Kick-off: automatic screw-weight sounding machine

Ground-survey contractors test house plots before the foundations are drawn. Most still load and turn the rod by hand, and the results depend on the crew. They want a machine that runs the test to JIS A 1221 and gives depth, load and half-turns to a controller. They buy one or two at a time and repair them themselves. Price it in the middle of the market. Plan for 200 a year.

**Test duty**
- Load on the rod from 50 N to 1 kN.
- Rotation at 25 rpm, with up to 210 N m.
- Soundings to 10 m by adding rods of 19 x 750 mm; one stroke must cover one rod.
- The screw point is the standard one: 33.3 mm across, with a 19 mm neck and an M14 stud.
- It pulls stuck rods with 1.5 kN, and travels at 160 mm/s when it isn't pulling.

**Site and transport**
- Two people move it over rough plots and through a 700 mm gate.
- In the van it may take 1,000 mm of length and 1,450 mm of height, without rods.
- Mass with two rods and the point: 152 kg.
- No unit that is taken off for carrying may exceed 35 kg.
- It works in rain and mud.

**Safety**
A power cut, a broken sensor wire or a hand fastening undone at the wrong moment must not drop a raised load.

**Supply**
The controller is a separate cabinet and a separate project. It runs from a 100 V, 1.6 kW generator, and gives variable-frequency three-phase 200 V and 24 V DC.

**Our shop**
We are a steel fabrication and machining shop. Our lathe takes nothing longer than 300 mm, and there is no money for dedicated tooling at this volume.

The designer's answer:

**What makes the 1 kN**

The first choice is between pressing the rod down with a drive and letting a weight do it. Either way the ground loses the 1 kN: at the 152 kg limit the whole machine weighs 1,490 N, which leaves only 490 N under the stand. But a press's force falls whenever the point drops faster than the drive follows. So a weighted carriage rides on a column, and the lift motor can lift it or hold it back, but not press. For 50 N on the rod it carries nearly everything; for 1 kN it lets go.

The carriage has to weigh more than 1 kN, because reducer and guides drag. I allow 120 N for that, which makes 114 kg riding. Motors and structure give most of it. Three hung slabs of 9 to 9.5 kg and two 3.9 kg plates on the tray's floor make up the rest. The slabs hang at the sides and front, toward the rod that they load. Drag varies, so the load is measured at the rod and not assumed.

**Lifting 114 kg and a stuck rod**

The carriage weighs 1,118 N, and with the 1.5 kN pull the lift needs 2.62 kN. A ball screw would stand in the mud, and a rack needs a machined face along the column. A standing roller chain needs neither. Chain ISO 10A hangs on the column's rear face between two eyes, 61 links or 968 mm, and a 23-tooth sprocket climbs it. The link plates stand 0.5 mm off the column, so the teeth can't push the chain away.

One sprocket turn is 365 mm, on a radius of 58.1 mm. The pull asks 2,620 N x 0.0581 m = 152 N m of a reducer rated at 160. Gears of 20, 52 and 52 teeth and the 32:1 planetary reducer make 83.2:1. A 400 W motor with 2.23 N m gives 2.23 x 83.2 x 0.87 / 0.0581 = 2.78 kN; I rate it at 2.75. At 160 mm/s, above the motor's base speed, 2.15 kN remain. That lifts the carriage, but a stuck rod comes up at 125 mm/s at most.

Two one-way clutches sit in the last gear, so the motor can't push the carriage down. One would carry the torque, about 5 N m of its 17; the second is there for a failure. A spring-applied 4 N m brake holds 4 x 83.2 / 0.0581 = 5.7 kN when the power goes.

**Column, guides and stand**

The rod stands 265 mm ahead of the column. If I put the whole 2.62 kN there, which is worse than the truth, the column sees 694 N m. A 100 x 4 square tube takes this with about 34 MPa at its lower window; S235 yields at 235. Eight sealed track rollers run on two 32 mm bright tubes, at levels 304 mm apart. Measured to the chain the lever is 323 mm, so each roller carries at most 1.4 kN in a pull. Eccentric bushes set the rollers, and shimmed acetal pads guide sideways.

A column welded to the stand would be simplest, but its top handle and the cross member would then trap the carriage off it. So the tray goes on from the foot, and the column is lowered over a post. A collar and a head on the post, 91.7 mm square in a bore of 92, take the moment as a couple over 348 mm, about 2 kN. Three screws clamp the front wall to the head and hold the column down. The rod lies within the rails' 630 mm length, so pulling it presses the stand down without tipping it.

The wheels sit on 50 mm tubes that slide in the 60 mm rails. Drawn out, they put the axle 610 mm behind the column, against a fall backward; pushed in by 330 mm, they save van length. With half of 170 kg on each arm, 375 mm beyond the rail's mouth, the slotted section sees about 45 MPa.

**Gripping a rod that passes through**

Rods are added from above, so the spindle is hollow (35 mm, bore 20) and its motor stands beside it. Friction jaws would need 210 / 0.0095 = 22 kN round the rod's surface, and several times that in clamping force. Three 14 mm balls in grooves of the rod carry 210 / (3 x 0.0135) = 5.2 kN each instead, or 8.4 kN along their 38 degree line of contact. A spring-lifted sleeve locks them; 12 mm down frees the rod. I estimate 2.7 to 3.3 GPa of contact pressure, so spindle, sleeve and rod are hardened there. This has to be tested.

The 550 W gear motor, 36:1, drives by chain with 18 and 30 teeth. That is 60:1: 25 rpm at 1,500, and 3.5 x 60 x 0.87 = 183 N m continuously. The inverter allows 210 as a peak, which puts about 130 N m, with the chain's loss, on a one-way clutch rated at 138. Two roller bearings take the chain's 2.8 kN. A floating angular-contact pair takes thrust only and passes the test load to a ring load cell, so chain pull stays out of the reading.

**Stopping at the top**

The upper limit trips at 110 mm, a second switch at 115 cuts the drive's enable and the brake's supply past the processor, and a plunger lands at 120. All switches are normally closed. At full speed the moving parts hold about 26 J, nearly all of it in the motor's rotor. A 240 N/mm polyurethane spring, helped by the carriage's weight, takes that in 11 mm with 2.6 kN. The reducer then sees (2.6 + 1.1) x 58 = 215 N m, 1.3 times its rating. That stays open until its maker confirms it for an emergency stop; otherwise the plunger needs a softer, longer spring. Downward, two buffers land 30 mm past the lower switch.

Hand knobs hold the lift unit to the tray. If someone undoes them with the tray raised, it sinks 4 mm onto two barbed catches and stays there. The unit comes off only with the tray on its buffers or on the parking pin.

Without that pin, only the brake and the chain would hold the carriage over someone who works under it. At the upper limit the 14 mm pin goes from the left through a slot in the tray's sleeve into guide and column. Lowered by 12 mm, the carriage stands on the pin's 10 mm neck, and a 2 mm step behind the sleeve's wall keeps the pin in until the carriage is lifted again. That holds with the lift unit off, too. The 1,118 N on a lever of 27 mm bend the pin with about 110 MPa; its C45 yields above 300. When it isn't needed, it hangs in a hole of the chuck plate.

**What 200 a year allows**

Frames are sawn tube and flat bar with laser-cut plates, MIG welded and painted. Fits are masked. Covers are folded sheet. The lift unit's floor and upright plates are aluminium, with the three gear centres bored in one set-up. The 750 mm rods don't fit the lathe, so they are milled and tapped at both ends, and a bought M14 stud makes the male end. The longest turned piece is the spindle, 263 mm. Motors, reducer, brake, clutches, bearings, chains, encoders and connectors are bought.

One 22 mm cable leaves the lift unit's rear, and a 20 mm conduit links the chuck unit to it. The motor's cable crosses the chain's bay inside an aluminium duct. Equal pulleys drive a 1,000-pulse encoder, 0.37 mm of depth a pulse, and a 12-tooth wheel counts rotation.

Assembly runs: stand; column with chain; tray onto the column, and both over the post; lift unit; trim plates; chuck unit; parking pin; slabs; cables; rods. Service goes the other way, with the tray down.

**Check against the brief**

- Load of 1 kN: reached only if the drag stays within my estimate, as 1,118 N less 120 N leaves 998 N. To be tested, and so is holding 50 N against that drag.
- 25 rpm: met. 210 N m: the drive gives it as a peak, and 180 continuously; the balls' tracks and the rods' M14 joints are to be tested at it. So is the stand's grip against turning, as 1 kN on the rod leaves 670 N on the ground; if it slips, the rails need spikes.
- Pull of 1.5 kN: to be tested. If all the drag adds to it, 2.74 of 2.75 kN and 159 of the reducer's 160 N m are used, so there is no reserve; more drag calls for a larger motor and reducer.
- 160 mm/s: met without a stuck rod.
- Stroke: met, 760 mm between switches. Rods and point: met, 19 x 750 mm, and 33.3 mm across with a 19 mm neck and an M14 stud. Depth, load and half-turns: each has its sensor; the accuracy is to be tested against JIS A 1221.
- 10 m: 14 rods and the point make 10.7 m, with under 0.5 m above the ground. The rods weigh about 23 kg, well inside the pull; met.
- Width: met, 630 of 700 mm over the axle ends. Height: met, 1,300 of 1,450 mm. Stowed length: met, 866 of 1,000 mm over the front handles.
- Mass: missed. 114 riding, 42 for stand and column, 10 for arms and wheels and 4 for rods make about 170 kg, 18 over. The carriage can't shrink unless the drag does. Could the three slabs, 28 kg, be counted apart, which leaves 142? I have to ask the buyer. The rod clamp, the sleeve's lock and the chuck unit's catches come on top, and have to stay within the 10 kg then left.
- Carried units: met by estimate, chuck unit 29 kg and lift unit 25, of 35.
- Moving it by two people: too heavy with the slabs on and the wheels drawn out. The mass lies about 50 mm ahead of the column, so tipping it takes 1,668 N x 0.66 / 1.28 = 860 N at the top handle. The slabs must come off and the wheels be pushed in first, which leaves 1,393 N x 0.33 / 1.28 = 360 N, or 180 N for each; this effort and the way over rough ground are to be tested.
- Power cut: met by the brake. Loosened knobs: met by the catches for the lift unit. The chuck unit's knobs carry the tray while the rod bears the load; undone then, they let it sink, so this unit needs catches too. Broken sensor wire: met for the limit switches; for the encoders' and the load cell's leads it rests on the controller, which must set the brake when a signal fails, and is to be tested. Parking the carriage high: met by the pin, which can't be pulled while it carries. The chuck's sleeve misses the target: pushed down by hand, it lets a hanging rod fall, so the crew must hold the rod first. The stand needs a rod clamp, without which the sleeve stays locked; both are to be worked out.
- Rain and mud: connectors are IP65 and the electrics' bay is sealed, but the lift chain is open, and the brake and the motor's encoder stand behind a slotted cover; to be tested.
- Generator: 950 W of motor output leaves 650 W for losses; to be tested.
- Price: not costed; parts and hours have to be priced.
- Repair by the owners: not shown; changing bearings, chains and brake with hand tools has to be tried.

The model below still lacks the rod clamp, the sleeve's lock and the chuck unit's catches. They hold up its release, and so do the brake's answer to a lost signal, the reducer's emergency torque, the buyer's word on the mass and the costing.

design.py (build123d, millimetres) builds the pieces and their assembly, and ends with product, the parts list, where each made piece names the folder of its shop programs. Its other words: bodies: what moves as one, the first standing still; joins: how the copies of a body hold; joints: a tree, each at 0 in the pose drawn; stops: copies that meet at the end of a range; couples: gears, screws, belts and cables; springs: their two ends; cables: drawn only; order: each copy with the way it comes from, and how far; show: about six seconds of the product at work; digs: goes into the ground; yearly: how many are made in a year; spec: the ratings, loads, sizes and flows of such a product; drives: what moves each axis; tools: tool points with their payload; unit: two parts of one bought reducer or screw. Part 1 of 5:

FILE: design.py
"""Automatic screw-weight sounding machine: stand, column, carriage with weights, lift unit, chuck unit and rods."""

from math import acos, asin, atan2, cos, degrees, hypot, pi, radians, sin, sqrt, tan

from build123d import *


UP, DOWN, RIGHT, LEFT, BACK, FRONT = (0, 0, 1), (0, 0, -1), (1, 0, 0), (-1, 0, 0), (0, 1, 0), (0, -1, 0)
SIDES = (-1, 1)
ON_BASE = (Align.CENTER, Align.CENTER, Align.MIN)
PITCH = {3: 0.5, 4: 0.7, 5: 0.8, 6: 1, 8: 1.25, 10: 1.5, 12: 1.75, 14: 2, 16: 2}  # ISO metric coarse
CLEAR = {3: 3.4, 4: 4.5, 5: 5.5, 6: 6.6, 8: 9, 10: 11}
PRESS = 0.02  # interference of bearings in their seats
TIGHT = 0.03  # interference of dowels and of the chuck's clutch
SEAT_FIT = 0.01  # bearing seats on shafts: k5
SLIP = 0.04  # clearance of pilots and keyed hubs, taken off the shaft

# Stand
RAIL, RAIL_WALL, RAIL_R = 60, 4.5, 7
RAIL_X, RAIL_FRONT, RAIL_REAR = 187, -395, 235
RAIL_GAP = 2 * RAIL_X - RAIL
TIE_HOLE, RAIL_TIE_YS, ARM_TIE_Y = 11, (-378, -310), 520
CROSS_W, CROSS_H, CROSS_WALL, CROSS_R, CROSS_Y = 180, 40, 4, 7, -10
BAR, BAR_WALL, BAR_R, BAR_Y = 30, 2, 4, -232
FORK_W, FORK_L, FORK_T, FORK_SLOT = 80, 90, 4, 36
POST, POST_WALL, POST_R, POST_LOW = 80, 4, 8, 14  # it passes through both walls of the cross member
POST_PLAY, POST_BEVEL, CROSS_VENT = 0.1, 3, 6
LAND_PLAY, LAND_R, LAND_LEAD = 0.3, 5, 2  # the post's collar and head fit the column's bore, and take its moment as a couple
SEAM_D, SEAM_DEPTH = 16, 1.5  # their notch for the seam in the column's rear wall
POST_COLLAR_T, HEAD_H, HEAD_SPIGOT, HEAD_HOLE, HEAD_HOLE_Y = 8, 30, 5, 40, 12
LOCK_Z, LOCK_X = 412, 32  # three screws clamp the column's front wall to the post's head, the middle one by a sunk cup
LOCK_WINDOW, LOCK_SINK, CUP_D, CUP_RIM, CUP_BORE = 22.5, 27, 22, 26, 17
CUP_L, CUP_FLOOR, CUP_GAP, LOCK_TAP = 15, 4, 1, 18
POST_TOP, CUP_LIP = LOCK_Z - HEAD_H / 2, (LOCK_SINK - CUP_RIM) / 2
ARM, ARM_WALL, ARM_R, ARM_FRONT = 50, 3, 5, 10
ARM_Z = RAIL_WALL + ARM / 2
ARM_TRAVEL, ARM_LOCK_Y, ARM_SLOT, ARM_DOG = 330, 57, 9, 8
AXLE_Y, AXLE_Z, AXLE_D, AXLE_PROUD = 610, 128, 20, 2
ARM_REAR, ARM_TOP = AXLE_Y + ARM / 2, ARM_Z + ARM / 2
UPRIGHT_H, CAP_T, CAP_INSET = 105, 3, 1.5
WHEEL_D, WHEEL_W, WHEEL_X, HUB_L, TREAD_LUGS = 254, 80, 263, 68, 40
HALF_WIDTH = 315
LOCK_M, WELD_NUT_AF, WELD_NUT_H = 16, 24, 13
MOUTH_L, MOUTH_W, MOUTH_T, MOUTH_PLAY = 44, 10, 5, 0.7  # the arm bears on this bar when the machine is wheeled

# Column
COLUMN, COLUMN_WALL, COLUMN_R, HEIGHT = 100, 4, 8, 1300
LAND, POST_Y = COLUMN - 2 * COLUMN_WALL - LAND_PLAY, -LAND_PLAY / 2
WINDOW_W, WINDOW_H, WINDOW_R, WINDOW_ZS = 82, 50, 8, (495, 988)
HANDLE_D, HANDLE_WALL, HANDLE_L, HANDLE_Z, HANDLE_PLAY = 25, 2, 464, 1280, 0.25
GUIDE, GUIDE_WALL, GUIDE_R, GUIDE_FOOT, GUIDE_TOP = 32, 3, 4, 70, 1230
GUIDE_X = (COLUMN + GUIDE) / 2
DOG_W, DOG_D, DOG_H, DOG_OUT = 20, 18, 35, 48
STOP_DOG_W = 35  # the upper dog is read by two switches
OVERRUN_W, OVERRUN_STEP = 17, 5  # a step in its underside trips the overrun switch after the upper limit
LIFT_UP, LIFT_DOWN = 110, 650  # to the limit switches

# Roller chain ISO 10A (No. 50), for the lift and for the chuck
LINK, ROLLER_D, CHAIN_PIN, PLATE_H, PLATE_T, CHAIN_INNER = 15.875, 10.16, 5.08, 15, 2, 9.6
CHAIN_PIN_L, CHAIN_BUSH, CHAIN_EYE = 20, 5.15, 5.2
COVER_Z, CLIP_GROOVE, CLIP_T = CHAIN_INNER / 2 + PLATE_T + 0.05, 4, 0.8  # the connecting link
TOOTH_W, TOOTH_SEAT = 8.7, 5.25
ANCHOR_W, ANCHOR_D, ANCHOR_L, ANCHOR_EYE = 12, 16, 40, 7
CHAIN_Y = (COLUMN + ANCHOR_D) / 2
LIFT_LINKS, LINKS_BELOW = 61, 47.5  # with a connecting link at each end
TENSION_GAP, TENSION_W, TENSION_H = 8, 30, 20

# Tray: heights are from its underside
TRAY_Z, TRAY_W, TRAY_H, TRAY_FRONT, TRAY_REAR = 744, 280, 100, -378, 162
SIDE_W, SIDE_WALL, SIDE_R, END_T = 30, 4, 6, 10
SIDE_X, BAY_W = (TRAY_W - SIDE_W) / 2, TRAY_W - 2 * SIDE_W
REAR_WINDOW_W, REAR_WINDOW_H, REAR_WINDOW_Z = 120, 52, 42
WEB_Y, WEB_H, WEB_T, PAN_T, PAN_Z, PAN_HOLE = -58, 90, 6, 3, 8, 40
STRIP_W, STRIP_T, STRIP_INSET = 25, 8, 4
DECK = TRAY_H + STRIP_T
SLEEVE_D, SLEEVE_FLANGE, SLEEVE_H, SLEEVE_T = 104, 50, 364, 5
TOP_D, TOP_T, TOP_PLAY = 124, 6, 4
ROLLER, ROLLER_W, ROLLER_BORE, ROLLER_PLAY, ROLLER_ZS, ACCESS_D = 24, 15, 8, 0.1, (34, 338), 22  # track roller NATR8
ROLLER_Y = (GUIDE + ROLLER) / 2 + ROLLER_PLAY
SLEEVE_INNER = BAY_W / 2 - SLEEVE_T
PIN_D, PIN_SEAT, ROLLER_GROOVE, ROLLER_CLIP_T = 22, SLEEVE_INNER - GUIDE_X - ROLLER_W / 2, 7, 0.9
BUSH_D, BUSH_L, BUSH_BORE, BUSH_THROW, BUSH_NOTCH = 15, 4.5, 10.2, 1, 3  # turning the bush sets its roller to the guide
BUSH_FLANGE, BUSH_T = 21, 3
PAD_L, PAD_H, PAD_HOLE, PAD_PLAY = 84, 30, 22.5, 0.35
SHIM_T = 2  # chosen from 0.5 to 4 at assembly, for the pad's play
PAD_T = SLEEVE_INNER - COLUMN / 2 - GUIDE - PAD_PLAY - SHIM_T
PEG_Z, PEG_D, PEG_L = 61, 18, 35
PEG_M, PEG_SHOULDER, PEG_GAP, PEG_THREAD, PEG_HEAD = 8, 10, 12, 13, 16  # shoulder screw ISO 7379
BUFFER_D, BUFFER_H, BUFFER_BASE, BUFFER_STUD, BUFFER_X, BUFFER_Y = 16, 12, 1.5, 12, 85, -82
STOP_UP, STOP_DOWN = LIFT_UP + 10, TRAY_Z + PAN_Z - BUFFER_H - RAIL  # to the buffers
STOP_X, STOP_Y, STOP_W, STOP_T = -33, 73, 50, 12  # the upper buffer and its lug
CUSHION_D, CUSHION_BORE, CUSHION_FREE, CUSHION_FITTED = 32, 13.5, 63, 62  # elastomer spring ISO 10069-1: 240 N/mm, 43 J in its 19 mm
PLUNGER_D, PLUNGER_PLAY, PLUNGER_HEAD, PLUNGER_T, PLUNGER_GROOVE, PLUNGER_CLIP_T = 13, 0.2, 38, 5, 10, 1.2
DOWEL, HOOK_DOWEL_X, HOOK_DOWEL_Z = 10, 100, 88
DOWEL_SEAT, DOWEL_CLEAR = DOWEL - TIGHT, 10.5
PARK_D, PARK_L, PARK_NECK, PARK_NECK_L, PARK_HEAD, PARK_HEAD_L = 14, 70, 10, 10, 24, 30
PARK_HOLE, PARK_SLOT, PARK_SLOT_Z, PARK_STOW = 14.5, 34, 270, (-50, -90)  # the pin is kept in the chuck plate, at this place from the rod's axis
PARK_Z = TRAY_Z + PARK_SLOT_Z + LIFT_UP  # the holes in guides and column face the sleeve's slot at the upper limit

# Weights: places are from their pegs
WEIGHT_T, WEIGHT_WEB, WEIGHT_TOP = 30, PEG_GAP - 1.5, 59
SIDE_WEIGHT_L, SIDE_WEIGHT_H, SIDE_WEIGHT_Y, SIDE_PEG, SIDE_GRIPS = 350, 120, -158, 73, [(s * 134, -2) for s in SIDES]
FRONT_WEIGHT_H, FRONT_PEG, FRONT_GRIPS = 140, 105, [(s * 120, -11) for s in SIDES]
PEG_YS = [SIDE_WEIGHT_Y + s * SIDE_PEG for s in SIDES]
KEYHOLE_D, KEYHOLE_DROP, KEYHOLE_NECK, GRIP_SINK = 21, 20, 10.5, 8
# What rides the column is trimmed to 114 kg: the test's 1 kN, and 120 N for the drag of the reducer and the guides.
TRIM_PLATES, TRIM_W, TRIM_T, TRIM_PLAY, TRIM_HOLE, TRIM_GRIP, TRIM_GRIP_Y = 2, 208, 10, 4, 110, (90, 25), -130
# Bow handles: bar, span, reach, bend radius, thread
WEIGHT_BOW, CHUCK_BOW, LIFT_BOW = (10, 80, 36, 15, 5), (12, 105, 44, 18, 6), (14, 104, 42, 16, 6)

# Clamp knobs of the chuck unit and the lift unit
BLOCK_L, BLOCK_H, BLOCK_SCREW_Y, BLOCK_SINK = 45, 20, 15, 5
KNOB_NECK = 15

# Chuck unit: places are from the rod's axis, on top of its plate
ROD_Y, CHUCK_T, CHUCK_W, CHUCK_FRONT, CHUCK_REAR, CHUCK_R = -265, 8, 276, -113, 209, 15
CHUCK_Z = TRAY_Z + DECK + CHUCK_T
CHUCK_KNOB_Y, CHUCK_DOWEL_Y, CHUCK_BOW_Y = -35, -87, 65
CHUCK_BOW_YS = [CHUCK_BOW_Y + s * CHUCK_BOW[1] / 2 for s in SIDES]
GUARD_D, GUARD_RUNG_D, GUARD_X, GUARD_R = 14, 12, 81, 25
GUARD_LEG_Y, GUARD_ARM_Y, GUARD_ARM_Z = 39, -60, 81
GUARD_KNEE, GUARD_LEAN, GUARD_RISE, GUARD_RUNG = 188, 24, 70, 14
FOOT_W, FOOT_T, GUARD_FOOT_YS, GUARD_SCREW_YS = 25, 6, (-85, 60), (-36, 15)
HOUSING_D, HOUSING_H, HOUSING_PILOT, HOUSING_FOOT, HOUSING_TOP = 110, 55, 80, -30, 80
HOUSING_BOLT_R, CAP_BOLT_R, CAP_SINK = 47, 44, 10
SPINDLE_D, SPINDLE_BORE, SPINDLE_FOOT, SPINDLE_TOP, COLLAR_D = 35, 20, -87, 176, 42
BEARING_D, BEARING_W, SEAL_D, SEAL_W, LIP_D = 62, 14, 55, 7, 52
LOWER_ROLLER_Z, BEARING_GAP, CELL_H, CELL_PAD, CELL_D, CELL_BORE, CELL_ROOM = -20, 4, 16, 6, 71.8, 55, 72
ANGULAR_Z = LOWER_ROLLER_Z + BEARING_W + BEARING_GAP
CELL_Z = ANGULAR_Z + 2 * BEARING_W
PRESSURE_Z, PRESSURE_T, PRESSURE_RING = CELL_Z + CELL_H, 8, 7
END_PLAY = 0.3  # under the thrust pair, whose wave spring keeps the load cell preloaded
WAVE_BORE, WAVE_D, WAVE_H, WAVE_T, WAVES = 56.8, 61.6, 2, 0.6, 5
THRUST_ROOM = BEARING_D + 0.6  # the thrust pair floats, and the roller bearings alone take the chain's pull
UPPER_ROLLER_Z = PRESSURE_Z + PRESSURE_T + PRESSURE_RING
COLLAR_Z, COLLAR_TOP = UPPER_ROLLER_Z + BEARING_W, 84
CELL_PAD_W, GAUGE_R, GAUGE_ANGLE, GLAND_ANGLE = 12, (CELL_D + CELL_BORE) / 4, 76, 60
WIRE_WAY, WIRE_WAY_DEPTH = (11, 14), 2.5  # a groove takes the gauges' wires through the upper pads to the terminal
WEB_Z, GLAND_Z = PRESSURE_Z - CELL_PAD, CELL_Z + sum(WIRE_WAY) / 2
LEAD_SLOT_W, LEAD_SLOT_R = 10, 45  # the cell's lead goes down this slot of the housing to its gland
GLAND_SEAT, GLAND_SINK = 18, 1  # a spot face for the gland's seal
CELL_PIN, CELL_PIN_L, CELL_PIN_ANGLE, CELL_PIN_H, CELL_PIN_HOLE = 4, 12, 180, 5, 5
CELL_PIN_SINK = 12  # the pin is set this deep; punched on into the cell, it frees the stack for service
CHAIN_TOP, SPINDLE_HUB, DRIVE_LIP = -34, 40, 2
DRIVE_SHAFT, DRIVE_CLUTCH_D, DRIVE_CLUTCH_W = 30, 62, 16  # sprag clutch CSK30P
DRIVE_HUB = DRIVE_LIP + DRIVE_CLUTCH_W
SPINDLE_TEETH, DRIVE_TEETH, DRIVE_LINKS, DRIVE_CENTRES = 30, 18, 42, 139.5
NUT_Z = CHAIN_TOP - SPINDLE_HUB
FOOT_KEY, SLEEVE_KEY = (8, 7, 36), (6, 6, 56)  # DIN 6885: width, height, length
FOOT_KEY_Z, SLEEVE_KEY_Z = CHAIN_TOP - SPINDLE_HUB / 2, 113
COUNT_D, COUNT_T, COUNT_TEETH, COUNT_GAP = 76.6, 4, 12, 8
COUNT_COVER_D, COUNT_COVER_H, COUNT_COVER_T, COUNT_COVER_WALL = 80, 8, 2, 1.5
SPRING_D, SPRING_WIRE, SPRING_FITTED, SPRING_FREE = 48, 3, 36, 48
SPRING_Z = COLLAR_TOP + COUNT_T + COUNT_COVER_T
FLANGE_D, FLANGE_Z, FLANGE_T, CHUCK_TRAVEL = 124, 119, 5, 12
RETAINER_D, RETAINER_Z, RETAINER_H, RETAINER_PIN, RETAINER_PIN_L = 58, 162, 15, 6, 12
RETAINER_PIN_R, RETAINER_GROOVE = 13.5, 52
BALL_D, BALL_R, BALL_Z, BALL_ANGLES = 14, 13.5, 144, (60, 180, 300)
GROOVE_R, RAMP = BALL_D / 2 + 0.1, 30  # the balls' tracks in the rod and in the sleeve, and the angle at which they run out
MOTOR_X, MOTOR_SQUARE, MOTOR_H, MOTOR_PILOT, MOTOR_BOLT = -10, 124, 245, 60, 50
MOTOR_Y = sqrt(DRIVE_CENTRES**2 - MOTOR_X**2)
SHOE_R, SHOE_L, SHOE_T, SHOE_Y, SHOE_SLOT = 24, 46, 6, 12, (17, 38)  # the motor is fixed by its pilot, and a shoe tensions the chain's slack run
SHOE_ROLLER, SHOE_SAG = 13, 3  # the roller on which it bears, and how far it presses a new chain in
SHOE_BLOCK = (15, 40, 26.5)
MOTOR_FLANGE, MOTOR_TAP = 14, 17
SENSOR_ANGLE, SENSOR_POST_R, SENSOR_L, SENSOR_HOLE, COVER_GAP, DOG_GAP = 128, 58, 40, 8.5, 1, 1.5
BRACKET_T, BRACKET_W, POST_FOOT, POST_SCREWS = 3, 20, 26, (12, 21)
SENSOR_Z = COLLAR_TOP + COUNT_T / 2

# Grey box: places are from the middle of its back
BOX_X, BOX_Z, BOX_W, BOX_H, BOX_T = 60, 166, 104, 158, 1.5
LID_POST, LID_T, LID_RIM = 65, 3, 1
FOAM_T, FOAM_GAP, LID_SEAL_W, BULKHEAD_SEAL_W = 3, 2, 5, 12  # foam strip, free and squeezed
BOX_D, LID_Z = BOX_T + LID_POST - FOAM_GAP, BOX_T + LID_POST
BOX_RING, BOX_RING_GROOVE = (48, 2), (2.7, 1.5)  # O-ring round the motor's terminals
BOX_POSTS = [(i * 43, j * 70) for i in SIDES for j in SIDES]
TERMINAL_V, TERMINAL_W = -36, 30
BOX_SCREWS = [(i * 22, TERMINAL_V + j * 22) for i in SIDES for j in SIDES]
BOARD_W, BOARD_H, BOARD_T, AMPLIFIER_V, STANDOFF_L = 72, 60, 1.6, 30, 8
PLUG_H = 7  # JST XH sockets on the boards: place and number of pins
AMPLIFIER_PLUGS = {"link": (-18, -19, 5), "turn switch": (2, -19, 3), "load cell": (19, -19, 4)}
JUNCTION_PLUGS = {"main": (2, 9, 14), "depth encoder": (-25, -6, 4), "overrun": (-6, -6, 3), "motor encoder": (22, -6, 6),
                  "upper limit": (-19, -21, 3), "lower limit": (-6, -21, 3), "link": (16, -21, 5)}
BOARD_HOLES = [(i * 32, j * 26) for i in SIDES for j in SIDES]
ELBOW_U, ELBOW_W, ELBOW_DROP, ELBOW_REACH, ELBOW_ANGLE = 2, 34, 23, 34, 35
BOX_GLAND_U, BOX_GLAND_WS = -29, (19, 45)
GROMMET_HOLE, GROMMET_LIP = 14, 19
TWIN = 2.5  # the bores of a grommet for several cables, from its middle
PLUG_SQUEEZE = 0.7  # of the rubber sealing plugs in their holes, on each side
BOX_EARTH, LUG_T, LUG_L, LUG_D = (-40, -38), 0.8, 16, 5

# Lift unit: places are from the middle of its floor's underside
LIFT_Y, LIFT_Z, LIFT_D, SKIN = 140, TRAY_Z + DECK + FOOT_T, 136, 2
LIFT_INNER = LIFT_D - 2 * SKIN
LIFT_LEFT, LIFT_RIGHT, LIFT_PLATE, CASE_H = -144, 190, 12, 127
GEAR_FACE, GEAR_PLATE_H, GEAR_COVER_D = LIFT_LEFT - LIFT_PLATE, 238, 48
GEAR_COVER_PLAY, LINER_PLAY = 0.6, 0.2  # of the bare cover over the gear plate and over its liner
GEAR_COVER_W = LIFT_D + GEAR_COVER_PLAY
LIFT_KNOB_Y, LIFT_FOOT_SCREW_YS, HOOK_H = -100, (-25, 20), 32
KNOB_PLATE_H, SUNK_HEAD, COUNTERSINK = BLOCK_H - LIFT_PLATE, 13.44, 13.8  # ISO 10642 M6
HOOK_Y = TRAY_REAR + END_T - LIFT_Y
CATCH_X, CATCH_T, CATCH_H, CATCH_NECK, CATCH_BARB, CATCH_NOSE, CATCH_PLAY = 78, 12, 30, 14, 3, 8, 1
CATCH_STEP, CATCH_REAR, CATCH_SCREW_YS = -80, -14, (-58, -26)
RIB_SCREW_X, RIB_SCREW_Y = 25, HOOK_Y + 15
LIFT_TEETH, LIFT_ADDENDUM = 23, 5.9
LIFT_RADIUS = LIFT_TEETH * LINK / (2 * pi)
SHAFT_Y, SHAFT_Z = CHAIN_Y + LIFT_RADIUS - LIFT_Y, 59
CHAIN_FOOT = LIFT_Z + SHAFT_Z - LINKS_BELOW * LINK
CHAIN_HEAD = CHAIN_FOOT + LIFT_LINKS * LINK
LIFT_MOTOR_Y, LIFT_MOTOR_Z, LIFT_MOTOR_D, LIFT_MOTOR_L, LIFT_MOTOR_PILOT = -5, 185, 112, 236, 60
LIFT_MOTOR_BOLT_R, REDUCER_BOLT_R, BRAKE_BOLT_R = 42.5, 32, 36
MODULE, PINION_TEETH, GEAR_TEETH, GEAR_W, GEAR_GAP, BACKLASH = 1.5, 20, 52, 14, 2, 0.12
REDUCER, REDUCER_D, REDUCER_PILOT, REDUCER_NOSE = 32, 80, 50, -36
CLUTCH_W, CLUTCH_D, IDLER_STEP, IDLER_PILOT = 11, 35, 5, 12
CHEEK_X, CHEEK_T, CHEEK_W, CHEEK_H, CHEEK_SCREW, CHEEK_SINK = 17, 15, 80, 85, 30, 6.5
REDUCER_L, CHEEK_PILOT, CHEEK_PILOT_L = -CHEEK_X - CHEEK_T - LIFT_LEFT, 40, 2.5  # the reducer's output face is centred in the cheek and screwed to it
BULKHEAD_W, BULKHEAD_H, BULKHEAD_WAY = LIFT_INNER - 2 * FOAM_GAP, CASE_H - SKIN - FOAM_GAP - LIFT_PLATE, (49, 92)
DUCT_D, DUCT_COLLAR, DUCT_COLLAR_T, DUCT_END = 18, 21, 2, -30  # it shields the motor's cable across the chain's bay
SHAFT_D, SHAFT_BEARING, SHAFT_BEARING_W, SHAFT_END, SHAFT_STUB, SPACER_T = 25, 47, 12, -82, 53, 2
SHAFT_KEY, REDUCER_KEY, REDUCER_KEY_X = (8, 7, 28), (6, 6, 40), -59  # DIN 6885
NOTCH_W, NOTCH_END, NOTCH_H = 18, 24, 110
PLATE_SCREW_YS = (-50, -2, 50)
COVER_SCREW_ZS, CASE_SCREWS = (22, 127, 222), [(-100, 6), (100, 6), (184, 45)]
FACE_SCREWS, LINER_SCREW_X = [(-54, 207), (-54, 35), (-48, 10), (48, 10)], -179
LINER_T, LINER_D, LINER_W, LINER_H = 3, 16, GEAR_COVER_W - 2 * SKIN - LINER_PLAY, 230
VENT_X, VENT_Z, VENT_TOP, VENT_T, VENT_SLANT = 92, 114, 245, 1.5, (42, 204)
VENT_SCREWS = [(102, 119), (184, 119)]
CLINCH_HOLE = 5.4  # self-clinching nut M4
VENT_SLOT, VENT_PITCH, VENT_ROWS, VENT_SLOT_Z = (48, 5), (64, 12), 5, 162
LIFT_BOW_Z = 93
BRAKE_L, BRAKE_D, ENCODER_L, ENCODER_D, ENCODER_BOLT_R, TETHER_R = 32, 88, 32, 40, 15, 26
PULLEY_X, PULLEY_D, PULLEY_HUB, SET_SCREW_Z, BELT_X, BELT_W, BELT_T = 35, 25, 11, 3.5, 47, 6, 1.4
DEPTH_X, DEPTH_Y, DEPTH_W, DEPTH_FOOT, DEPTH_SCREW = 57, 36, 44, 30, (19, 12)
DEPTH_HOLE = 3.8  # its play tensions the belt
LIMIT_XS = {"upper limit": -40, "overrun": -19.5, "lower limit": 40}
LIMIT_Y, LIMIT_DROP, LIMIT_FOOT, LIMIT_SCREWS = -46, 20, 40, (22, 34)
JUNCTION_X, JUNCTION_Y, JUNCTION_POST = 136, 18, 10
LINK_X, LINK_Z, LINK_BOLT, LINK_HOLE = 148, 92, 16, 30
MAIN_X, MAIN_Z, MAIN_BOLTS, MAIN_HOLE = 132, 82, (41.5, 16), (65, 35)  # heavy-duty connector, size 10B
FLOOR_WAY, MOTOR_WAY, BRAKE_WAY, FLOOR_EARTH = (62, -10), (-55, 52), (150, -30), (108, -52)
DUST_CAP, PLUG_CAP, PLUG_CAP_D = (-44, 56), (BAY_W / 2, -164, 103), 36

# Sounding rod and screw point to JIS A 1221
ROD_D, ROD_L, ROD_M, ROD_STUD, RODS = 19, 750, 14, 20, 2
ROD_EDGE, ROD_TAP = 0.7, ROD_STUD + 4
POINT_L, POINT_D, POINT_WIDEST = 200, 33.3, 150
ROD_Z = POINT_L + 4
GROOVE_L, RAMP_L = 70, 6
EASE_R, EASE_OUT = 10, 3.4  # a wider arc eases the grooves' lips, so that the balls bear on the flanks, inside the rod's surface
GROOVE_Z = CHUCK_Z + BALL_Z - ROD_Z - ROD_L
GROOVE_ZS = (GROOVE_Z, ROD_L - GROOVE_Z - GROOVE_L)


def polar(r, angle):
    return r * cos(radians(angle)), r * sin(radians(angle))


def circle_of(r, count, start=0, centre=(0, 0)):
    return [(centre[0] + u, centre[1] + v) for u, v in (polar(r, start + k * 360 / count) for k in range(count))]


def chain_radius(teeth):
    return LINK / (2 * sin(pi / teeth))


# The idler lies behind the line from the motor to the clutch gear.
PINION_CENTRES, GEAR_CENTRES = MODULE * (PINION_TEETH + GEAR_TEETH) / 2, MODULE * GEAR_TEETH
TRAIN_SPAN = hypot(LIFT_MOTOR_Y - SHAFT_Y, LIFT_MOTOR_Z - SHAFT_Z)
IDLER_ANGLE = degrees(atan2(LIFT_MOTOR_Z - SHAFT_Z, LIFT_MOTOR_Y - SHAFT_Y) - acos((GEAR_CENTRES**2 + TRAIN_SPAN**2 - PINION_CENTRES**2) / (2 * GEAR_CENTRES * TRAIN_SPAN)))
IDLER_Y, IDLER_Z = SHAFT_Y + polar(GEAR_CENTRES, IDLER_ANGLE)[0], SHAFT_Z + polar(GEAR_CENTRES, IDLER_ANGLE)[1]
PINION_ANGLE = degrees(atan2(LIFT_MOTOR_Z - IDLER_Z, LIFT_MOTOR_Y - IDLER_Y))
IDLER_TURN = IDLER_ANGLE + 180 / GEAR_TEETH
PINION_TURN = PINION_ANGLE + 180 + 180 / PINION_TEETH + (PINION_ANGLE - IDLER_TURN) * GEAR_TEETH / PINION_TEETH

# Bolt patterns
HOUSING_BOLTS = circle_of(HOUSING_BOLT_R, 4)
CAP_BOLTS = circle_of(CAP_BOLT_R, 6, 30)
MOTOR_BOLTS = [(i * MOTOR_BOLT, j * MOTOR_BOLT) for i in SIDES for j in SIDES]
GUARD_BOLTS = [(s * GUARD_X, y) for s in SIDES for y in GUARD_SCREW_YS]
POST_BOLTS = [polar(SENSOR_POST_R + r, SENSOR_ANGLE) for r in POST_SCREWS]
LIFT_MOTOR_BOLTS = circle_of(LIFT_MOTOR_BOLT_R, 4, 45, (LIFT_MOTOR_Y, LIFT_MOTOR_Z))
REDUCER_BOLTS = circle_of(REDUCER_BOLT_R, 4, 45, (SHAFT_Y, SHAFT_Z))
CHEEK_BOLTS = [(i * (CHEEK_X + CHEEK_T / 2), SHAFT_Y + j * CHEEK_SCREW) for i in SIDES for j in SIDES]
OUTPUT_BOLTS = circle_of(REDUCER_BOLT_R, 4, 45)
RIB_BOLTS = [(s * RIB_SCREW_X, RIB_SCREW_Y) for s in SIDES]
FOOT_BOLTS = [(s * SIDE_X, y) for s in SIDES for y in LIFT_FOOT_SCREW_YS] + RIB_BOLTS
DEPTH_BOLTS = [(DEPTH_X + DEPTH_SCREW[0], DEPTH_Y + s * DEPTH_SCREW[1]) for s in SIDES]
LIMIT_BOLTS = [(x, LIMIT_Y + y) for x in LIMIT_XS.values() for y in LIMIT_SCREWS]
CATCH_BOLTS = [(s * CATCH_X, y) for s in SIDES for y in CATCH_SCREW_YS]
JUNCTION_BOLTS = [(JUNCTION_X + u, JUNCTION_Y + v) for u, v in BOARD_HOLES]
LINK_BOLTS = [(i * LINK_BOLT, j * LINK_BOLT) for i in SIDES for j in SIDES]
SOCKET_BOLTS = [(i * MAIN_BOLTS[0], j * MAIN_BOLTS[1]) for i in SIDES for j in SIDES]


# ---------------------------------------------------------------- features and sketches


def at(x, y, z, up=UP, across=None):
    """A place whose z points along up."""
    return Location(Plane((x, y, z), x_dir=across or (BACK if up in (RIGHT, LEFT) else RIGHT), z_dir=up))


def drill(points, d, depth, way=DOWN):
    with Locations(*[Plane(p, z_dir=way) for p in points]):
        Cylinder(d / 2, depth, align=ON_BASE, mode=Mode.SUBTRACT)


def tap(points, m, depth, way=DOWN):
    """Blind threads; the tap drill goes two pitches further."""
    drill(points, m, depth, way)
    drill(points, tap_drill(m), depth + 2 * PITCH[m], way)


def tap_drill(m, pitch=None):
    return round(m - (pitch or PITCH[m]) + 0.01, 1)


def chamfered(profile):
    """The corners of a turned profile; a third number is that corner's chamfer."""
    points = []
    for before, here, after in zip(profile[-1:] + profile, profile, profile[1:] + profile[:1]):
        if len(here) == 2:
            points.append(here)
            continue
        for other in (before, after):
            part = here[2] / hypot(other[0] - here[0], other[1] - here[1])
            points.append((here[0] + (other[0] - here[0]) * part, here[1] + (other[1] - here[1]) * part))
    return points


def half_section(profile):
    with BuildSketch(Plane.XZ) as s:
        with BuildLine():
            Polyline(*chamfered(profile), close=True)
        make_face()
    return s.sketch


def ring(bore, outside, length, edge=0.3):
    return [(bore / 2, 0, edge), (outside / 2, 0, edge), (outside / 2, length, edge), (bore / 2, length, edge)]


def hollow_section(plane, w, h, wall, r):
    with BuildSketch(plane) as s:
        RectangleRounded(w, h, r)
        RectangleRounded(w - 2 * wall, h - 2 * wall, r - wall, mode=Mode.SUBTRACT)
    return s.sketch


def inset(a, b, c, first, second):
    """The corner b of a path that turns left, after its two sides have moved inward."""
    u, v = (Vector(b) - Vector(a)).normalized(), (Vector(c) - Vector(b)).normalized()
    return Vector(b) + (v * first - u * second) / u.cross(v).Z


def folded_section(plane, outer, t):
    """The section of a strip bent to the left along its outer face; the inner radius is one thickness."""
    left = lambda a, b: Vector(a[1] - b[1], b[0] - a[0]).normalized() * t
    inner = [Vector(outer[0]) + left(*outer[:2]), *[inset(a, b, c, t, t) for a, b, c in zip(outer, outer[1:], outer[2:])], Vector(outer[-1]) + left(*outer[-2:])]
    with BuildSketch(plane) as s:
        with BuildLine():
            FilletPolyline(*outer, radius=2 * t)
            FilletPolyline(*inner, radius=t)
            Line(outer[0], inner[0])
            Line(outer[-1], inner[-1])
        make_face()
    return s.sketch


def folded_pan(corners, depth, t, open_side=None, gap=0.2):
    """A sheet on z = 0 with a flange folded up along each side but the open one; the flanges close the corners."""
    count = len(corners)
    back = [0 if k == open_side else 2 * t for k in range(count)]
    base = [inset(corners[k - 1], corners[k], corners[(k + 1) % count], back[k - 1], back[k]) for k in range(count)]
    way = [(base[(k + 1) % count] - base[k]).normalized() for k in range(count)]
    ear = [(t * tan(radians(way[k - 1].get_angle(way[k])) / 2) - gap) * bool(back[k - 1] and back[k]) for k in range(count)]
    relief = [t if 0 < ear[k] < t / 2 else 0 for k in range(count)]  # at blunt corners
    with BuildPart() as p:
        with BuildSketch():
            Polygon(*base, align=None)
        extrude(amount=t)
        for k in (k for k in range(count) if back[k]):
            length = (base[(k + 1) % count] - base[k]).length
            side = Plane(base[k], x_dir=way[k].cross(Vector(UP)), z_dir=-way[k])
            with BuildSketch(side.offset(-relief[k])):
                with Locations((0, 2 * t)):
                    Circle(2 * t)
                    Circle(t, mode=Mode.SUBTRACT)
                Rectangle(2 * t, 2 * t, align=Align.MIN, mode=Mode.INTERSECT)
            extrude(amount=-(length - relief[k] - relief[(k + 1) % count]))
            with BuildSketch(side.offset(ear[k])):
                with Locations((t, 2 * t)):
                    Rectangle(t, depth - 2 * t, align=Align.MIN)
            extrude(amount=-(length + ear[k] + ear[(k + 1) % count]))
    return p.part


def bent_bar(path, d, r):
    with BuildPart() as p:
        with BuildLine() as line:
            FilletPolyline(*path, radius=r)
        with BuildSketch(Plane(path[0], z_dir=Vector(path[1]) - Vector(path[0]))):
            Circle(d / 2)
        sweep(path=line.wire())
    return p.part


def key_seat(key, shaft_d, z):
    """A DIN 6885 keyway on the +x side of a shaft along z."""
    with BuildSketch(Plane.YZ.offset(key_floor(key, shaft_d))) as s:
        with Locations((0, z)):
            SlotOverall(key[2], key[0], rotation=90)
    return s.sketch


def key_floor(key, shaft_d):
    return shaft_d / 2 - {5: 3, 6: 3.5, 8: 4}[key[0]]


def key_roof(key, shaft_d):
    return key_floor(key, shaft_d) + key[1] + 0.3


def keyway(key, shaft_d, z, length):
    """The keyway of a hub along z, on its +x side."""
    with Locations((0, 0, z)):
        Box(key_roof(key, shaft_d), key[0], length, align=(Align.MIN, Align.CENTER, Align.MIN), mode=Mode.SUBTRACT)


def spur_teeth(teeth):
    """Involute teeth, 20 degrees, one of them on +x."""
    pitch = MODULE * teeth / 2
    base, tip, root = pitch * cos(radians(20)), pitch + MODULE, pitch - 1.25 * MODULE
    involute = lambda r: tan(acos(min(base / r, 1))) - acos(min(base / r, 1))
    half = lambda r: degrees((pi * MODULE / 2 - BACKLASH) / (2 * pitch) + involute(pitch) - involute(r))
    flank = [(r, half(r)) for r in (root + (tip - root) * k / 4 for k in range(5))]
    tooth = [(r, -a) for r, a in flank] + [(tip, 0)] + flank[::-1] + [(root, 180 / teeth)]
    points = [polar(r, a + k * 360 / teeth) for k in range(teeth) for r, a in tooth]
    return Face(Wire([Edge.make_three_point_arc(*(points + points[:1])[k:k + 3]) for k in range(0, len(points), 2)]))


def wrapped_flank(teeth):
    """Seat and flank of a sprocket that a chain wraps: the flank is struck from the next roller."""
    seat, neighbour = Vector(chain_radius(teeth), 0), Vector(polar(chain_radius(teeth), 360 / teeth))
    reach = (seat - neighbour).normalized() * (LINK - TOOTH_SEAT)
    return seat.X, [neighbour + reach.rotate(Axis.Z, a) for a in (0, 20, 40)]


def climbing_flank():
    """Seat and flank of a sprocket that climbs a straight chain: the flank is an involute."""
    involute = lambda r: tan(acos(LIFT_RADIUS / r)) - acos(LIFT_RADIUS / r)
    flank = [Vector(polar(r, degrees(TOOTH_SEAT / LIFT_RADIUS + involute(r)))) for r in (LIFT_RADIUS + 3, LIFT_RADIUS + LIFT_ADDENDUM + 0.5)]
    return LIFT_RADIUS, [Vector(LIFT_RADIUS, TOOTH_SEAT), *flank]


def tooth_gap(radius, flank):
    """The gap between two sprocket teeth, on +x."""
    other = [Vector(p.X, -p.Y) for p in flank]
    with BuildSketch() as s:
        with BuildLine():
            ThreePointArc(other[0], (radius - TOOTH_SEAT, 0), flank[0])
            ThreePointArc(*flank)
            ThreePointArc(*other)
            Polyline(flank[-1], flank[-1] + Vector(LINK, 0), other[-1] + Vector(LINK, 0), other[-1])
        make_face()
    return s.sketch


def sprocket_tip(teeth):
    return round(chain_radius(teeth) + 4)


def cut_teeth(teeth, gap, z):
    with BuildSketch(Plane.XY.offset(z)) as s:
        with PolarLocations(0, teeth):
            add(gap)
    extrude(s.sketch, amount=TOOTH_W, mode=Mode.SUBTRACT)


# ---------------------------------------------------------------- stand


def make_base_rail():
    with BuildPart() as p:
        extrude(hollow_section(Plane.XZ.offset(-RAIL_REAR), RAIL, RAIL, RAIL_WALL, RAIL_R), amount=RAIL_REAR - RAIL_FRONT)
        drill([(0, y, RAIL / 2) for y in RAIL_TIE_YS], TIE_HOLE, RAIL_WALL)
        drill([(0, ARM_LOCK_Y, RAIL / 2)], LOCK_M + 1, RAIL_WALL)
    return p.part


def make_mouth_bar():
    with BuildPart() as p:
        Box(MOUTH_L, MOUTH_W, MOUTH_T, align=(Align.CENTER, Align.MIN, Align.MIN))
    return p.part


def post_hole(z):
    with BuildSketch(Plane.XY.offset(z)) as s:
        with Locations((0, POST_Y - CROSS_Y)):
            RectangleRounded(POST + 2 * POST_PLAY, POST + 2 * POST_PLAY, POST_R)
    return s.sketch


def make_cross_member():
    """The post is welded into both of its walls; the upper hole is bevelled for a flush seam."""
    with BuildPart() as p:
        extrude(hollow_section(Plane.YZ, CROSS_W, CROSS_H, CROSS_WALL, CROSS_R), amount=RAIL_GAP / 2, both=True)
        extrude(post_hole(CROSS_H / 2), amount=-CROSS_H, mode=Mode.SUBTRACT)
        chamfer(p.faces().sort_by(Axis.Z)[-1].inner_wires()[0].edges(), POST_BEVEL)
        drill([(POST, 0, -CROSS_H / 2)], CROSS_VENT, CROSS_WALL, UP)  # vent
    return p.part


def make_front_bar():
    with BuildPart() as p:
        extrude(hollow_section(Plane.YZ, BAR, BAR, BAR_WALL, BAR_R), amount=RAIL_GAP / 2, both=True)
        drill([(0, 0, -BAR / 2)], 6, BAR_WALL, UP)  # vent
    return p.part


def make_rod_fork():
    """Two prongs under the front bar; the rod hangs between them when the stand is level."""
    rod = ROD_Y - BAR_Y
    with BuildPart() as p:
        with BuildSketch() as s:
            tip = BAR / 2 - FORK_L
            Polygon((FORK_W / 2, BAR / 2), (-FORK_W / 2, BAR / 2), (-FORK_W / 2, tip), (-FORK_W / 2 + 6, tip), (-FORK_SLOT / 2, rod - 15), (-FORK_SLOT / 2, rod - 5),
                    (FORK_SLOT / 2, rod - 5), (FORK_SLOT / 2, rod - 15), (FORK_W / 2 - 6, tip), (FORK_W / 2, tip), align=None)
            fillet(s.vertices().group_by(Axis.Y)[0], 2)
            with Locations((0, rod - 2.5)):
                Rectangle(FORK_SLOT, 5, mode=Mode.SUBTRACT)
            with Locations((0, rod)):
                Circle(FORK_SLOT / 2, mode=Mode.SUBTRACT)
            with Locations((0, 0)):
                Circle(4, mode=Mode.SUBTRACT)
        extrude(amount=FORK_T)
    return p.part


def make_socket_post():
    with BuildPart() as p:
        extrude(hollow_section(Plane.XY, POST, POST, POST_WALL, POST_R), amount=POST_TOP - POST_LOW)
    return p.part


def land_outline(z):
    with BuildSketch(Plane.XY.offset(z)) as s:
        RectangleRounded(LAND, LAND, LAND_R)
    return s.sketch


SEAM_Y = (LAND + SEAM_D) / 2 - SEAM_DEPTH


def land(high):
    """A slab that fits the column's bore, with a lead-in on top."""
    with BuildPart() as p:
        extrude(land_outline(0), amount=high)
        chamfer(p.faces().sort_by(Axis.Z)[-1].edges(), LAND_LEAD)
        drill([(0, SEAM_Y, high)], SEAM_D, high)
    return p.part


def make_post_collar():
    """It lies on the cross member and holds the column's foot."""
    with BuildPart() as p:
        add(land(POST_COLLAR_T))
        with BuildSketch():
            RectangleRounded(POST + 2 * POST_PLAY, POST + 2 * POST_PLAY, POST_R)
        extrude(amount=POST_COLLAR_T, mode=Mode.SUBTRACT)
    return p.part


def head_spigot(z):
    bore = POST - 2 * POST_WALL - 4 * POST_PLAY
    with BuildSketch(Plane.XY.offset(z)) as s:
        RectangleRounded(bore, bore, LAND_R)
    return s.sketch


def make_post_head():
    recess = CUP_L + CUP_GAP - COLUMN_WALL
    with BuildPart() as p:
        add(land(HEAD_H))
        extrude(head_spigot(0), amount=-HEAD_SPIGOT)
        drill([(0, HEAD_HOLE_Y, HEAD_H)], HEAD_HOLE, HEAD_H + HEAD_SPIGOT)
        drill([(0, -LAND / 2, HEAD_H / 2)], LOCK_WINDOW, recess, BACK)
        tap([(0, recess - LAND / 2, HEAD_H / 2)], 10, LOCK_TAP, BACK)
        tap([(s * LOCK_X, -LAND / 2, HEAD_H / 2) for s in SIDES], 6, LOCK_TAP, BACK)
    return p.part


LOCK_CUP = [(CLEAR[10] / 2, -CUP_L), (CUP_D / 2, -CUP_L, 0.8), (CUP_D / 2, (CUP_D - LOCK_SINK) / 2), (CUP_RIM / 2, -CUP_LIP), (CUP_RIM / 2, 0),
            (CUP_BORE / 2, 0, 0.5), (CUP_BORE / 2, CUP_FLOOR - CUP_L), (CLEAR[10] / 2, CUP_FLOOR - CUP_L)]


def make_lock_cup():
    """Its cone clamps the column's wall, its body is a dowel in the post's head, and it sinks the screw out of the carriage's way."""
    return plain_ring(LOCK_CUP)


def arm_slot():
    with BuildSketch(Plane.XY.offset(ARM / 2)) as s:
        with Locations((0, ARM_LOCK_Y + ARM_TRAVEL / 2)):
            SlotOverall(ARM_TRAVEL + ARM_DOG, ARM_SLOT, rotation=90)
    return s.sketch


def make_wheel_arm():
    with BuildPart() as p:
        extrude(hollow_section(Plane.XZ.offset(-ARM_REAR), ARM, ARM, ARM_WALL, ARM_R), amount=ARM_REAR - ARM_FRONT)
        split(bisect_by=Plane((0, AXLE_Y, 0), z_dir=(0, -1, 1)))
        extrude(arm_slot(), amount=-ARM_WALL, mode=Mode.SUBTRACT)
        drill([(0, ARM_TIE_Y, ARM / 2)], TIE_HOLE, ARM_WALL)
    return p.part


def make_arm_heel():
    with BuildPart() as p:
        with BuildSketch():
            RectangleRounded(ARM - 2 * CAP_INSET, round((ARM - 2 * ARM_WALL) * sqrt(2)), ARM_R - CAP_INSET)
        extrude(amount=CAP_T)
    return p.part


def make_wheel_upright():
    with BuildPart() as p:
        extrude(hollow_section(Plane.XY, ARM, ARM, ARM_WALL, ARM_R), amount=UPRIGHT_H)
        drill([(ARM / 2, 0, AXLE_Z - ARM_TOP)], AXLE_D + 0.25, ARM, LEFT)
    return p.part


def tube_cap(size, r):
    with BuildPart() as p:
        with BuildSketch():
            RectangleRounded(size - 2 * CAP_INSET, size - 2 * CAP_INSET, r - CAP_INSET)
        extrude(amount=CAP_T)
    return p.part


def make_upright_cap():
    return tube_cap(ARM, ARM_R)


AXLE_SEAT, AXLE_END = WHEEL_X - HUB_L / 2 - RAIL_X, HALF_WIDTH - RAIL_X
AXLE = [(0, -ARM / 2 - AXLE_PROUD), (AXLE_D / 2, -ARM / 2 - AXLE_PROUD, 1), (AXLE_D / 2, ARM / 2), (13, ARM / 2), (13, AXLE_SEAT, 0.5), (AXLE_D / 2, AXLE_SEAT),
        (AXLE_D / 2, AXLE_SEAT + HUB_L, 0.5), (6, AXLE_SEAT + HUB_L), (6, AXLE_END, 1), (0, AXLE_END)]


def make_axle():
    with BuildPart() as p:
        revolve(half_section(AXLE), Axis.Z)
    return p.part


# ---------------------------------------------------------------- column


def column_windows():
    with BuildSketch(Plane.XZ.offset(COLUMN / 2)) as s:
        with Locations(*[(0, z - RAIL) for z in WINDOW_ZS]):
            RectangleRounded(WINDOW_W, WINDOW_H, WINDOW_R)
    return s.sketch


LOCK_FACE = Plane((0, -COLUMN / 2, LOCK_Z - RAIL), z_dir=FRONT)


def make_column_tube():
    with BuildPart() as p:
        extrude(hollow_section(Plane.XY, COLUMN, COLUMN, COLUMN_WALL, COLUMN_R), amount=HEIGHT - CAP_T - RAIL)
        extrude(column_windows(), amount=-COLUMN_WALL, mode=Mode.SUBTRACT)
        with Locations(LOCK_FACE):
            CounterSinkHole(LOCK_WINDOW / 2, LOCK_SINK / 2, COLUMN_WALL, counter_sink_angle=90)
        drill([(s * LOCK_X, -COLUMN / 2, LOCK_Z - RAIL) for s in SIDES], CLEAR[6], COLUMN_WALL, BACK)
        drill([(COLUMN / 2, 0, HANDLE_Z - RAIL)], HANDLE_D + HANDLE_PLAY, COLUMN, LEFT)
        drill([(COLUMN / 2, 0, PARK_Z - RAIL)], PARK_HOLE, COLUMN, LEFT)
    return p.part


def make_column_cap():
    return tube_cap(COLUMN, COLUMN_R)


def make_cross_handle():
    with BuildPart() as p:
        with BuildSketch():
            Circle(HANDLE_D / 2)
            Circle(HANDLE_D / 2 - HANDLE_WALL, mode=Mode.SUBTRACT)
        extrude(amount=HANDLE_L / 2, both=True)
        drill([(0, -HANDLE_D / 2, 0)], 4, HANDLE_D / 2, BACK)  # vent
    return p.part


HANDLE_PLUG = [(0, -6), (HANDLE_D / 2 - HANDLE_WALL - 0.15, -6, 1), (HANDLE_D / 2 - HANDLE_WALL - 0.15, 0), (HANDLE_D / 2, 0), (HANDLE_D / 2, CAP_T, 1.5), (0, CAP_T)]


def make_handle_plug():
    with BuildPart() as p:
        revolve(half_section(HANDLE_PLUG), Axis.Z)
    return p.part


def make_guide():
    with BuildPart() as p:
        extrude(hollow_section(Plane.XY, GUIDE, GUIDE, GUIDE_WALL, GUIDE_R), amount=GUIDE_TOP - GUIDE_FOOT)
        drill([(GUIDE / 2, 0, PARK_Z - GUIDE_FOOT)], PARK_HOLE, GUIDE, LEFT)
    return p.part


def make_guide_cap():
    return tube_cap(GUIDE, GUIDE_R)


def make_limit_dog():
    with BuildPart() as p:
        Box(DOG_W, DOG_D, DOG_H, align=ON_BASE)
    return p.part


def make_stop_dog():
    """It trips the upper limit, then with its step the overrun switch; past them, the plunger meets its underside."""
    with BuildPart() as p:
        Box(STOP_DOG_W, DOG_D, DOG_H, align=ON_BASE)
        with Locations((STOP_DOG_W / 2, 0)):
            Box(OVERRUN_W, DOG_D, OVERRUN_STEP, align=(Align.MAX, Align.CENTER, Align.MIN), mode=Mode.SUBTRACT)
    return p.part


def make_chain_anchor():
    with BuildPart() as p:
        with Locations((0, 0, ANCHOR_EYE - ANCHOR_L)):
            Box(ANCHOR_W, ANCHOR_D, ANCHOR_L, align=ON_BASE)
        drill([(ANCHOR_W / 2, 0, 0)], CHAIN_EYE, ANCHOR_W, LEFT)
    return p.part

def make_chain_tensioner():
    with BuildPart() as p:
        with Locations((0, 0, -ANCHOR_EYE)):
            Box(ANCHOR_W, ANCHOR_D, ANCHOR_L, align=ON_BASE)
        drill([(ANCHOR_W / 2, 0, 0)], CHAIN_EYE, ANCHOR_W, LEFT)
        tap([(0, 0, ANCHOR_L - ANCHOR_EYE)], 6, 20)
    return p.part


def make_tension_block():
    with BuildPart() as p:
        Box(TENSION_W, ANCHOR_D, TENSION_H, align=ON_BASE)
        drill([(0, 0, TENSION_H)], CLEAR[6], TENSION_H)
    return p.part


# ---------------------------------------------------------------- tray and weights

KNOB_YS = (ROD_Y + CHUCK_KNOB_Y, LIFT_Y + LIFT_KNOB_Y)


def make_tray_side():
    with BuildPart() as p:
        extrude(hollow_section(Plane.XZ.offset(-TRAY_REAR), SIDE_W, TRAY_H, SIDE_WALL, SIDE_R), amount=TRAY_REAR - TRAY_FRONT)
        drill([(SIDE_W / 2, s * ROLLER_Y, ROLLER_ZS[0] - BUSH_THROW - TRAY_H / 2) for s in SIDES], ACCESS_D, SIDE_W, LEFT)
        drill([(SIDE_W / 2, y, PEG_Z - TRAY_H / 2) for y in PEG_YS], PEG_D + 0.25, SIDE_W, LEFT)
        drill([(0, y, TRAY_H / 2) for y in KNOB_YS], CLEAR[8], SIDE_WALL)
    return p.part


def make_tray_front():
    with BuildPart() as p:
        with BuildSketch():
            RectangleRounded(TRAY_W, TRAY_H, SIDE_R)
        extrude(amount=END_T)
        drill([(s * FRONT_PEG, PEG_Z - TRAY_H / 2, END_T) for s in SIDES], PEG_M, END_T)
    return p.part


def make_tray_rear():
    with BuildPart() as p:
        with BuildSketch():
            RectangleRounded(TRAY_W, TRAY_H, SIDE_R)
            with Locations((0, REAR_WINDOW_Z - TRAY_H / 2)):
                RectangleRounded(REAR_WINDOW_W, REAR_WINDOW_H, 5, mode=Mode.SUBTRACT)
        extrude(amount=END_T)
        drill([(s * HOOK_DOWEL_X, HOOK_DOWEL_Z - TRAY_H / 2, END_T) for s in SIDES], DOWEL_SEAT, END_T)
    return p.part


def make_tray_web():
    with BuildPart() as p:
        Box(BAY_W, WEB_H, WEB_T, align=ON_BASE)
    return p.part


def make_tray_floor():
    with BuildPart() as p:
        with BuildSketch():
            with Locations((0, TRAY_FRONT - ROD_Y)):
                Rectangle(BAY_W, WEB_Y - WEB_T - TRAY_FRONT, align=(Align.CENTER, Align.MIN))
            Circle(PAN_HOLE / 2, mode=Mode.SUBTRACT)
        extrude(amount=PAN_T)
        drill([(s * BUFFER_X, BUFFER_Y - ROD_Y, PAN_T) for s in SIDES], CLEAR[6], PAN_T)
    return p.part


def make_trim_weight():
    """It lies on the tray's floor, round the spindle's foot, and is lifted out by its hand hole."""
    front, rear = TRAY_FRONT + TRIM_PLAY - ROD_Y, WEB_Y - WEB_T - TRIM_PLAY - ROD_Y
    with BuildPart() as p:
        with BuildSketch() as s:
            with Locations((0, (front + rear) / 2)):
                Rectangle(TRIM_W, rear - front)
            with Locations(*[(side * TRIM_W / 2, rear) for side in SIDES]):
                Rectangle(TRIM_W - 2 * (BUFFER_X - BUFFER_D), 2 * (rear + ROD_Y - BUFFER_Y + BUFFER_D), mode=Mode.SUBTRACT)
            fillet(s.vertices(), 5)
            Circle(TRIM_HOLE / 2, mode=Mode.SUBTRACT)
            with Locations((0, TRIM_GRIP_Y - ROD_Y)):
                SlotOverall(*TRIM_GRIP, mode=Mode.SUBTRACT)
        extrude(amount=TRIM_T)
    return p.part


def make_stop_lug():
    """It is welded into the corner between the tray's side and the sleeve, and guides the plunger."""
    with BuildPart() as p:
        with Locations((-BAY_W / 2 - STOP_X, SLEEVE_D / 2 - STOP_Y)):
            Box(BAY_W / 2 + STOP_X + PLUNGER_HEAD / 2, STOP_W, STOP_T, align=(Align.MIN, Align.MIN, Align.MAX))
        drill([(0, 0, 0)], PLUNGER_D, STOP_T)
    return p.part


PLUNGER_R, PLUNGER_CLIP = (PLUNGER_D - PLUNGER_PLAY) / 2, (-STOP_T - PLUNGER_CLIP_T - 0.1, -STOP_T)
PLUNGER = [(0, PLUNGER_CLIP[0] - 3), (PLUNGER_R, PLUNGER_CLIP[0] - 3, 0.8), (PLUNGER_R, PLUNGER_CLIP[0]), (PLUNGER_GROOVE / 2, PLUNGER_CLIP[0]), (PLUNGER_GROOVE / 2, PLUNGER_CLIP[1]), (PLUNGER_R, PLUNGER_CLIP[1]),
           (PLUNGER_R, CUSHION_FITTED), (PLUNGER_HEAD / 2, CUSHION_FITTED, 0.5), (PLUNGER_HEAD / 2, CUSHION_FITTED + PLUNGER_T, 0.5), (0, CUSHION_FITTED + PLUNGER_T)]


def make_plunger():
    """It spreads the blow of an overrun over the cushion, which takes the 26 J of rotor and carriage in 11 mm."""
    return plain_ring(PLUNGER)


def make_deck_strip():
    with BuildPart() as p:
        with Locations((0, (TRAY_FRONT + TRAY_REAR) / 2)):
            Box(STRIP_W, TRAY_REAR - TRAY_FRONT - 2 * STRIP_INSET, STRIP_T, align=ON_BASE)
        drill([(0, y, STRIP_T) for y in KNOB_YS], 8, STRIP_T)
        drill([(0, ROD_Y + CHUCK_DOWEL_Y, STRIP_T)], DOWEL_SEAT, STRIP_T)
        drill([(0, ROD_Y + y, STRIP_T) for y in CHUCK_BOW_YS], 13, STRIP_T)
    return p.part


PEG_BOSS = [(PEG_M / 2, 0, 0.3), (PEG_D / 2, 0, 0.5), (PEG_D / 2, PEG_L, 0.5), (tap_drill(PEG_M) / 2, PEG_L), (tap_drill(PEG_M) / 2, 20), (PEG_M / 2, 20)]


def make_peg_boss():
    with BuildPart() as p:
        revolve(half_section(PEG_BOSS), Axis.Z)
    return p.part


def make_sleeve_half():
    """Both flanges have a window for the tray's catch, so that it serves on either side."""
    high = CATCH_NECK + CATCH_BARB + 3 * CATCH_PLAY
    outer = [(-SLEEVE_FLANGE, -SLEEVE_D / 2), (0, -SLEEVE_D / 2), (0, SLEEVE_D / 2), (-SLEEVE_FLANGE, SLEEVE_D / 2)]
    with BuildPart() as p:
        extrude(folded_section(Plane.XY, outer, SLEEVE_T), amount=SLEEVE_H, dir=UP)
        drill([(0, s * ROLLER_Y, z - BUSH_THROW) for s in SIDES for z in ROLLER_ZS], BUSH_D, SLEEVE_T, LEFT)
        with BuildSketch(Plane.XZ):
            with Locations((CATCH_X - BAY_W / 2, LIFT_Z - TRAY_Z - CATCH_H - 2 * CATCH_PLAY + high / 2)):
                RectangleRounded(CATCH_T + 2 * CATCH_PLAY, high, CATCH_PLAY)
        extrude(amount=SLEEVE_D / 2, both=True, mode=Mode.SUBTRACT)
        with BuildSketch(Plane.YZ):  # for the parking pin
            with Locations((0, PARK_SLOT_Z)):
                SlotOverall(PARK_SLOT, PARK_HOLE, rotation=90)
        extrude(amount=-SLEEVE_T, mode=Mode.SUBTRACT)
    return p.part


PARKING_PIN = [(0, -PARK_L), (PARK_D / 2, -PARK_L, 3), (PARK_D / 2, -PARK_NECK_L, 1), (PARK_NECK / 2, -PARK_NECK_L), (PARK_NECK / 2, 0), (PARK_HEAD / 2, 0, 0.5),
               (PARK_HEAD / 2, PARK_HEAD_L, 2), (0, PARK_HEAD_L)]


def make_parking_pin():
    """It holds the raised carriage on guide and column. The sleeve's slot sinks onto its neck, so that it can't be pulled under load."""
    return plain_ring(PARKING_PIN)


def make_sleeve_top():
    with BuildPart() as p:
        with BuildSketch() as s:
            RectangleRounded(BAY_W + 4, TOP_D, 3)
            with Locations((0, -COLUMN / 2 - TOP_PLAY / 2)):
                Rectangle(COLUMN + 2 * TOP_PLAY, TOP_D, align=(Align.CENTER, Align.MIN), mode=Mode.SUBTRACT)
            RectangleRounded(COLUMN + 2 * GUIDE + 2 * TOP_PLAY, GUIDE + 2 * TOP_PLAY, 3, mode=Mode.SUBTRACT)
            fillet(s.vertices().filter_by(lambda v: abs(abs(v.X) - COLUMN / 2 - TOP_PLAY) < 0.01), 3)
        extrude(amount=TOP_T)
    return p.part


PIN_R, PIN_CLIP = (ROLLER_BORE - PRESS) / 2, (PIN_SEAT + ROLLER_W, PIN_SEAT + ROLLER_W + ROLLER_CLIP_T + 0.05)
ROLLER_PIN = [(5, 0, 0.5), (PIN_D / 2, 0, 0.5), (PIN_D / 2, PIN_SEAT - 1, 1), (8, PIN_SEAT - 1), (8, PIN_SEAT), (PIN_R, PIN_SEAT), (PIN_R, PIN_CLIP[0]), (ROLLER_GROOVE / 2, PIN_CLIP[0]),
              (ROLLER_GROOVE / 2, PIN_CLIP[1]), (PIN_R, PIN_CLIP[1]), (PIN_R, PIN_CLIP[0] + 3.5, 0.5), (0, PIN_CLIP[0] + 3.5), (0, 21), (tap_drill(10) / 2, 21), (tap_drill(10) / 2, 18), (5, 18)]
ROLLER_BUSH = [(0, -BUSH_L), (BUSH_D / 2 - 0.05, -BUSH_L, 0.3), (BUSH_D / 2 - 0.05, 0), (BUSH_FLANGE / 2, 0), (BUSH_FLANGE / 2, BUSH_T, 0.5), (0, BUSH_T)]


def make_roller_pin():
    with BuildPart() as p:
        revolve(half_section(ROLLER_PIN), Axis.Z)
    return p.part


def make_roller_bush():
    """An eccentric, with two notches for a peg spanner; the roller's screw clamps it."""
    with BuildPart() as p:
        revolve(half_section(ROLLER_BUSH), Axis.Z)
        drill([(0, BUSH_THROW, BUSH_T)], BUSH_BORE, BUSH_T + BUSH_L)
        drill([(s * BUSH_FLANGE / 2, 0, BUSH_T) for s in SIDES], BUSH_NOTCH, BUSH_T)
    return p.part


def pin_notch(z):
    with BuildSketch(Plane.XY.offset(z)) as s:
        with Locations((PAD_L / 2, 0)):
            SlotCenterToCenter(PAD_L - 2 * ROLLER_Y + 4 * BUSH_THROW, PAD_HOLE)
    return s.sketch
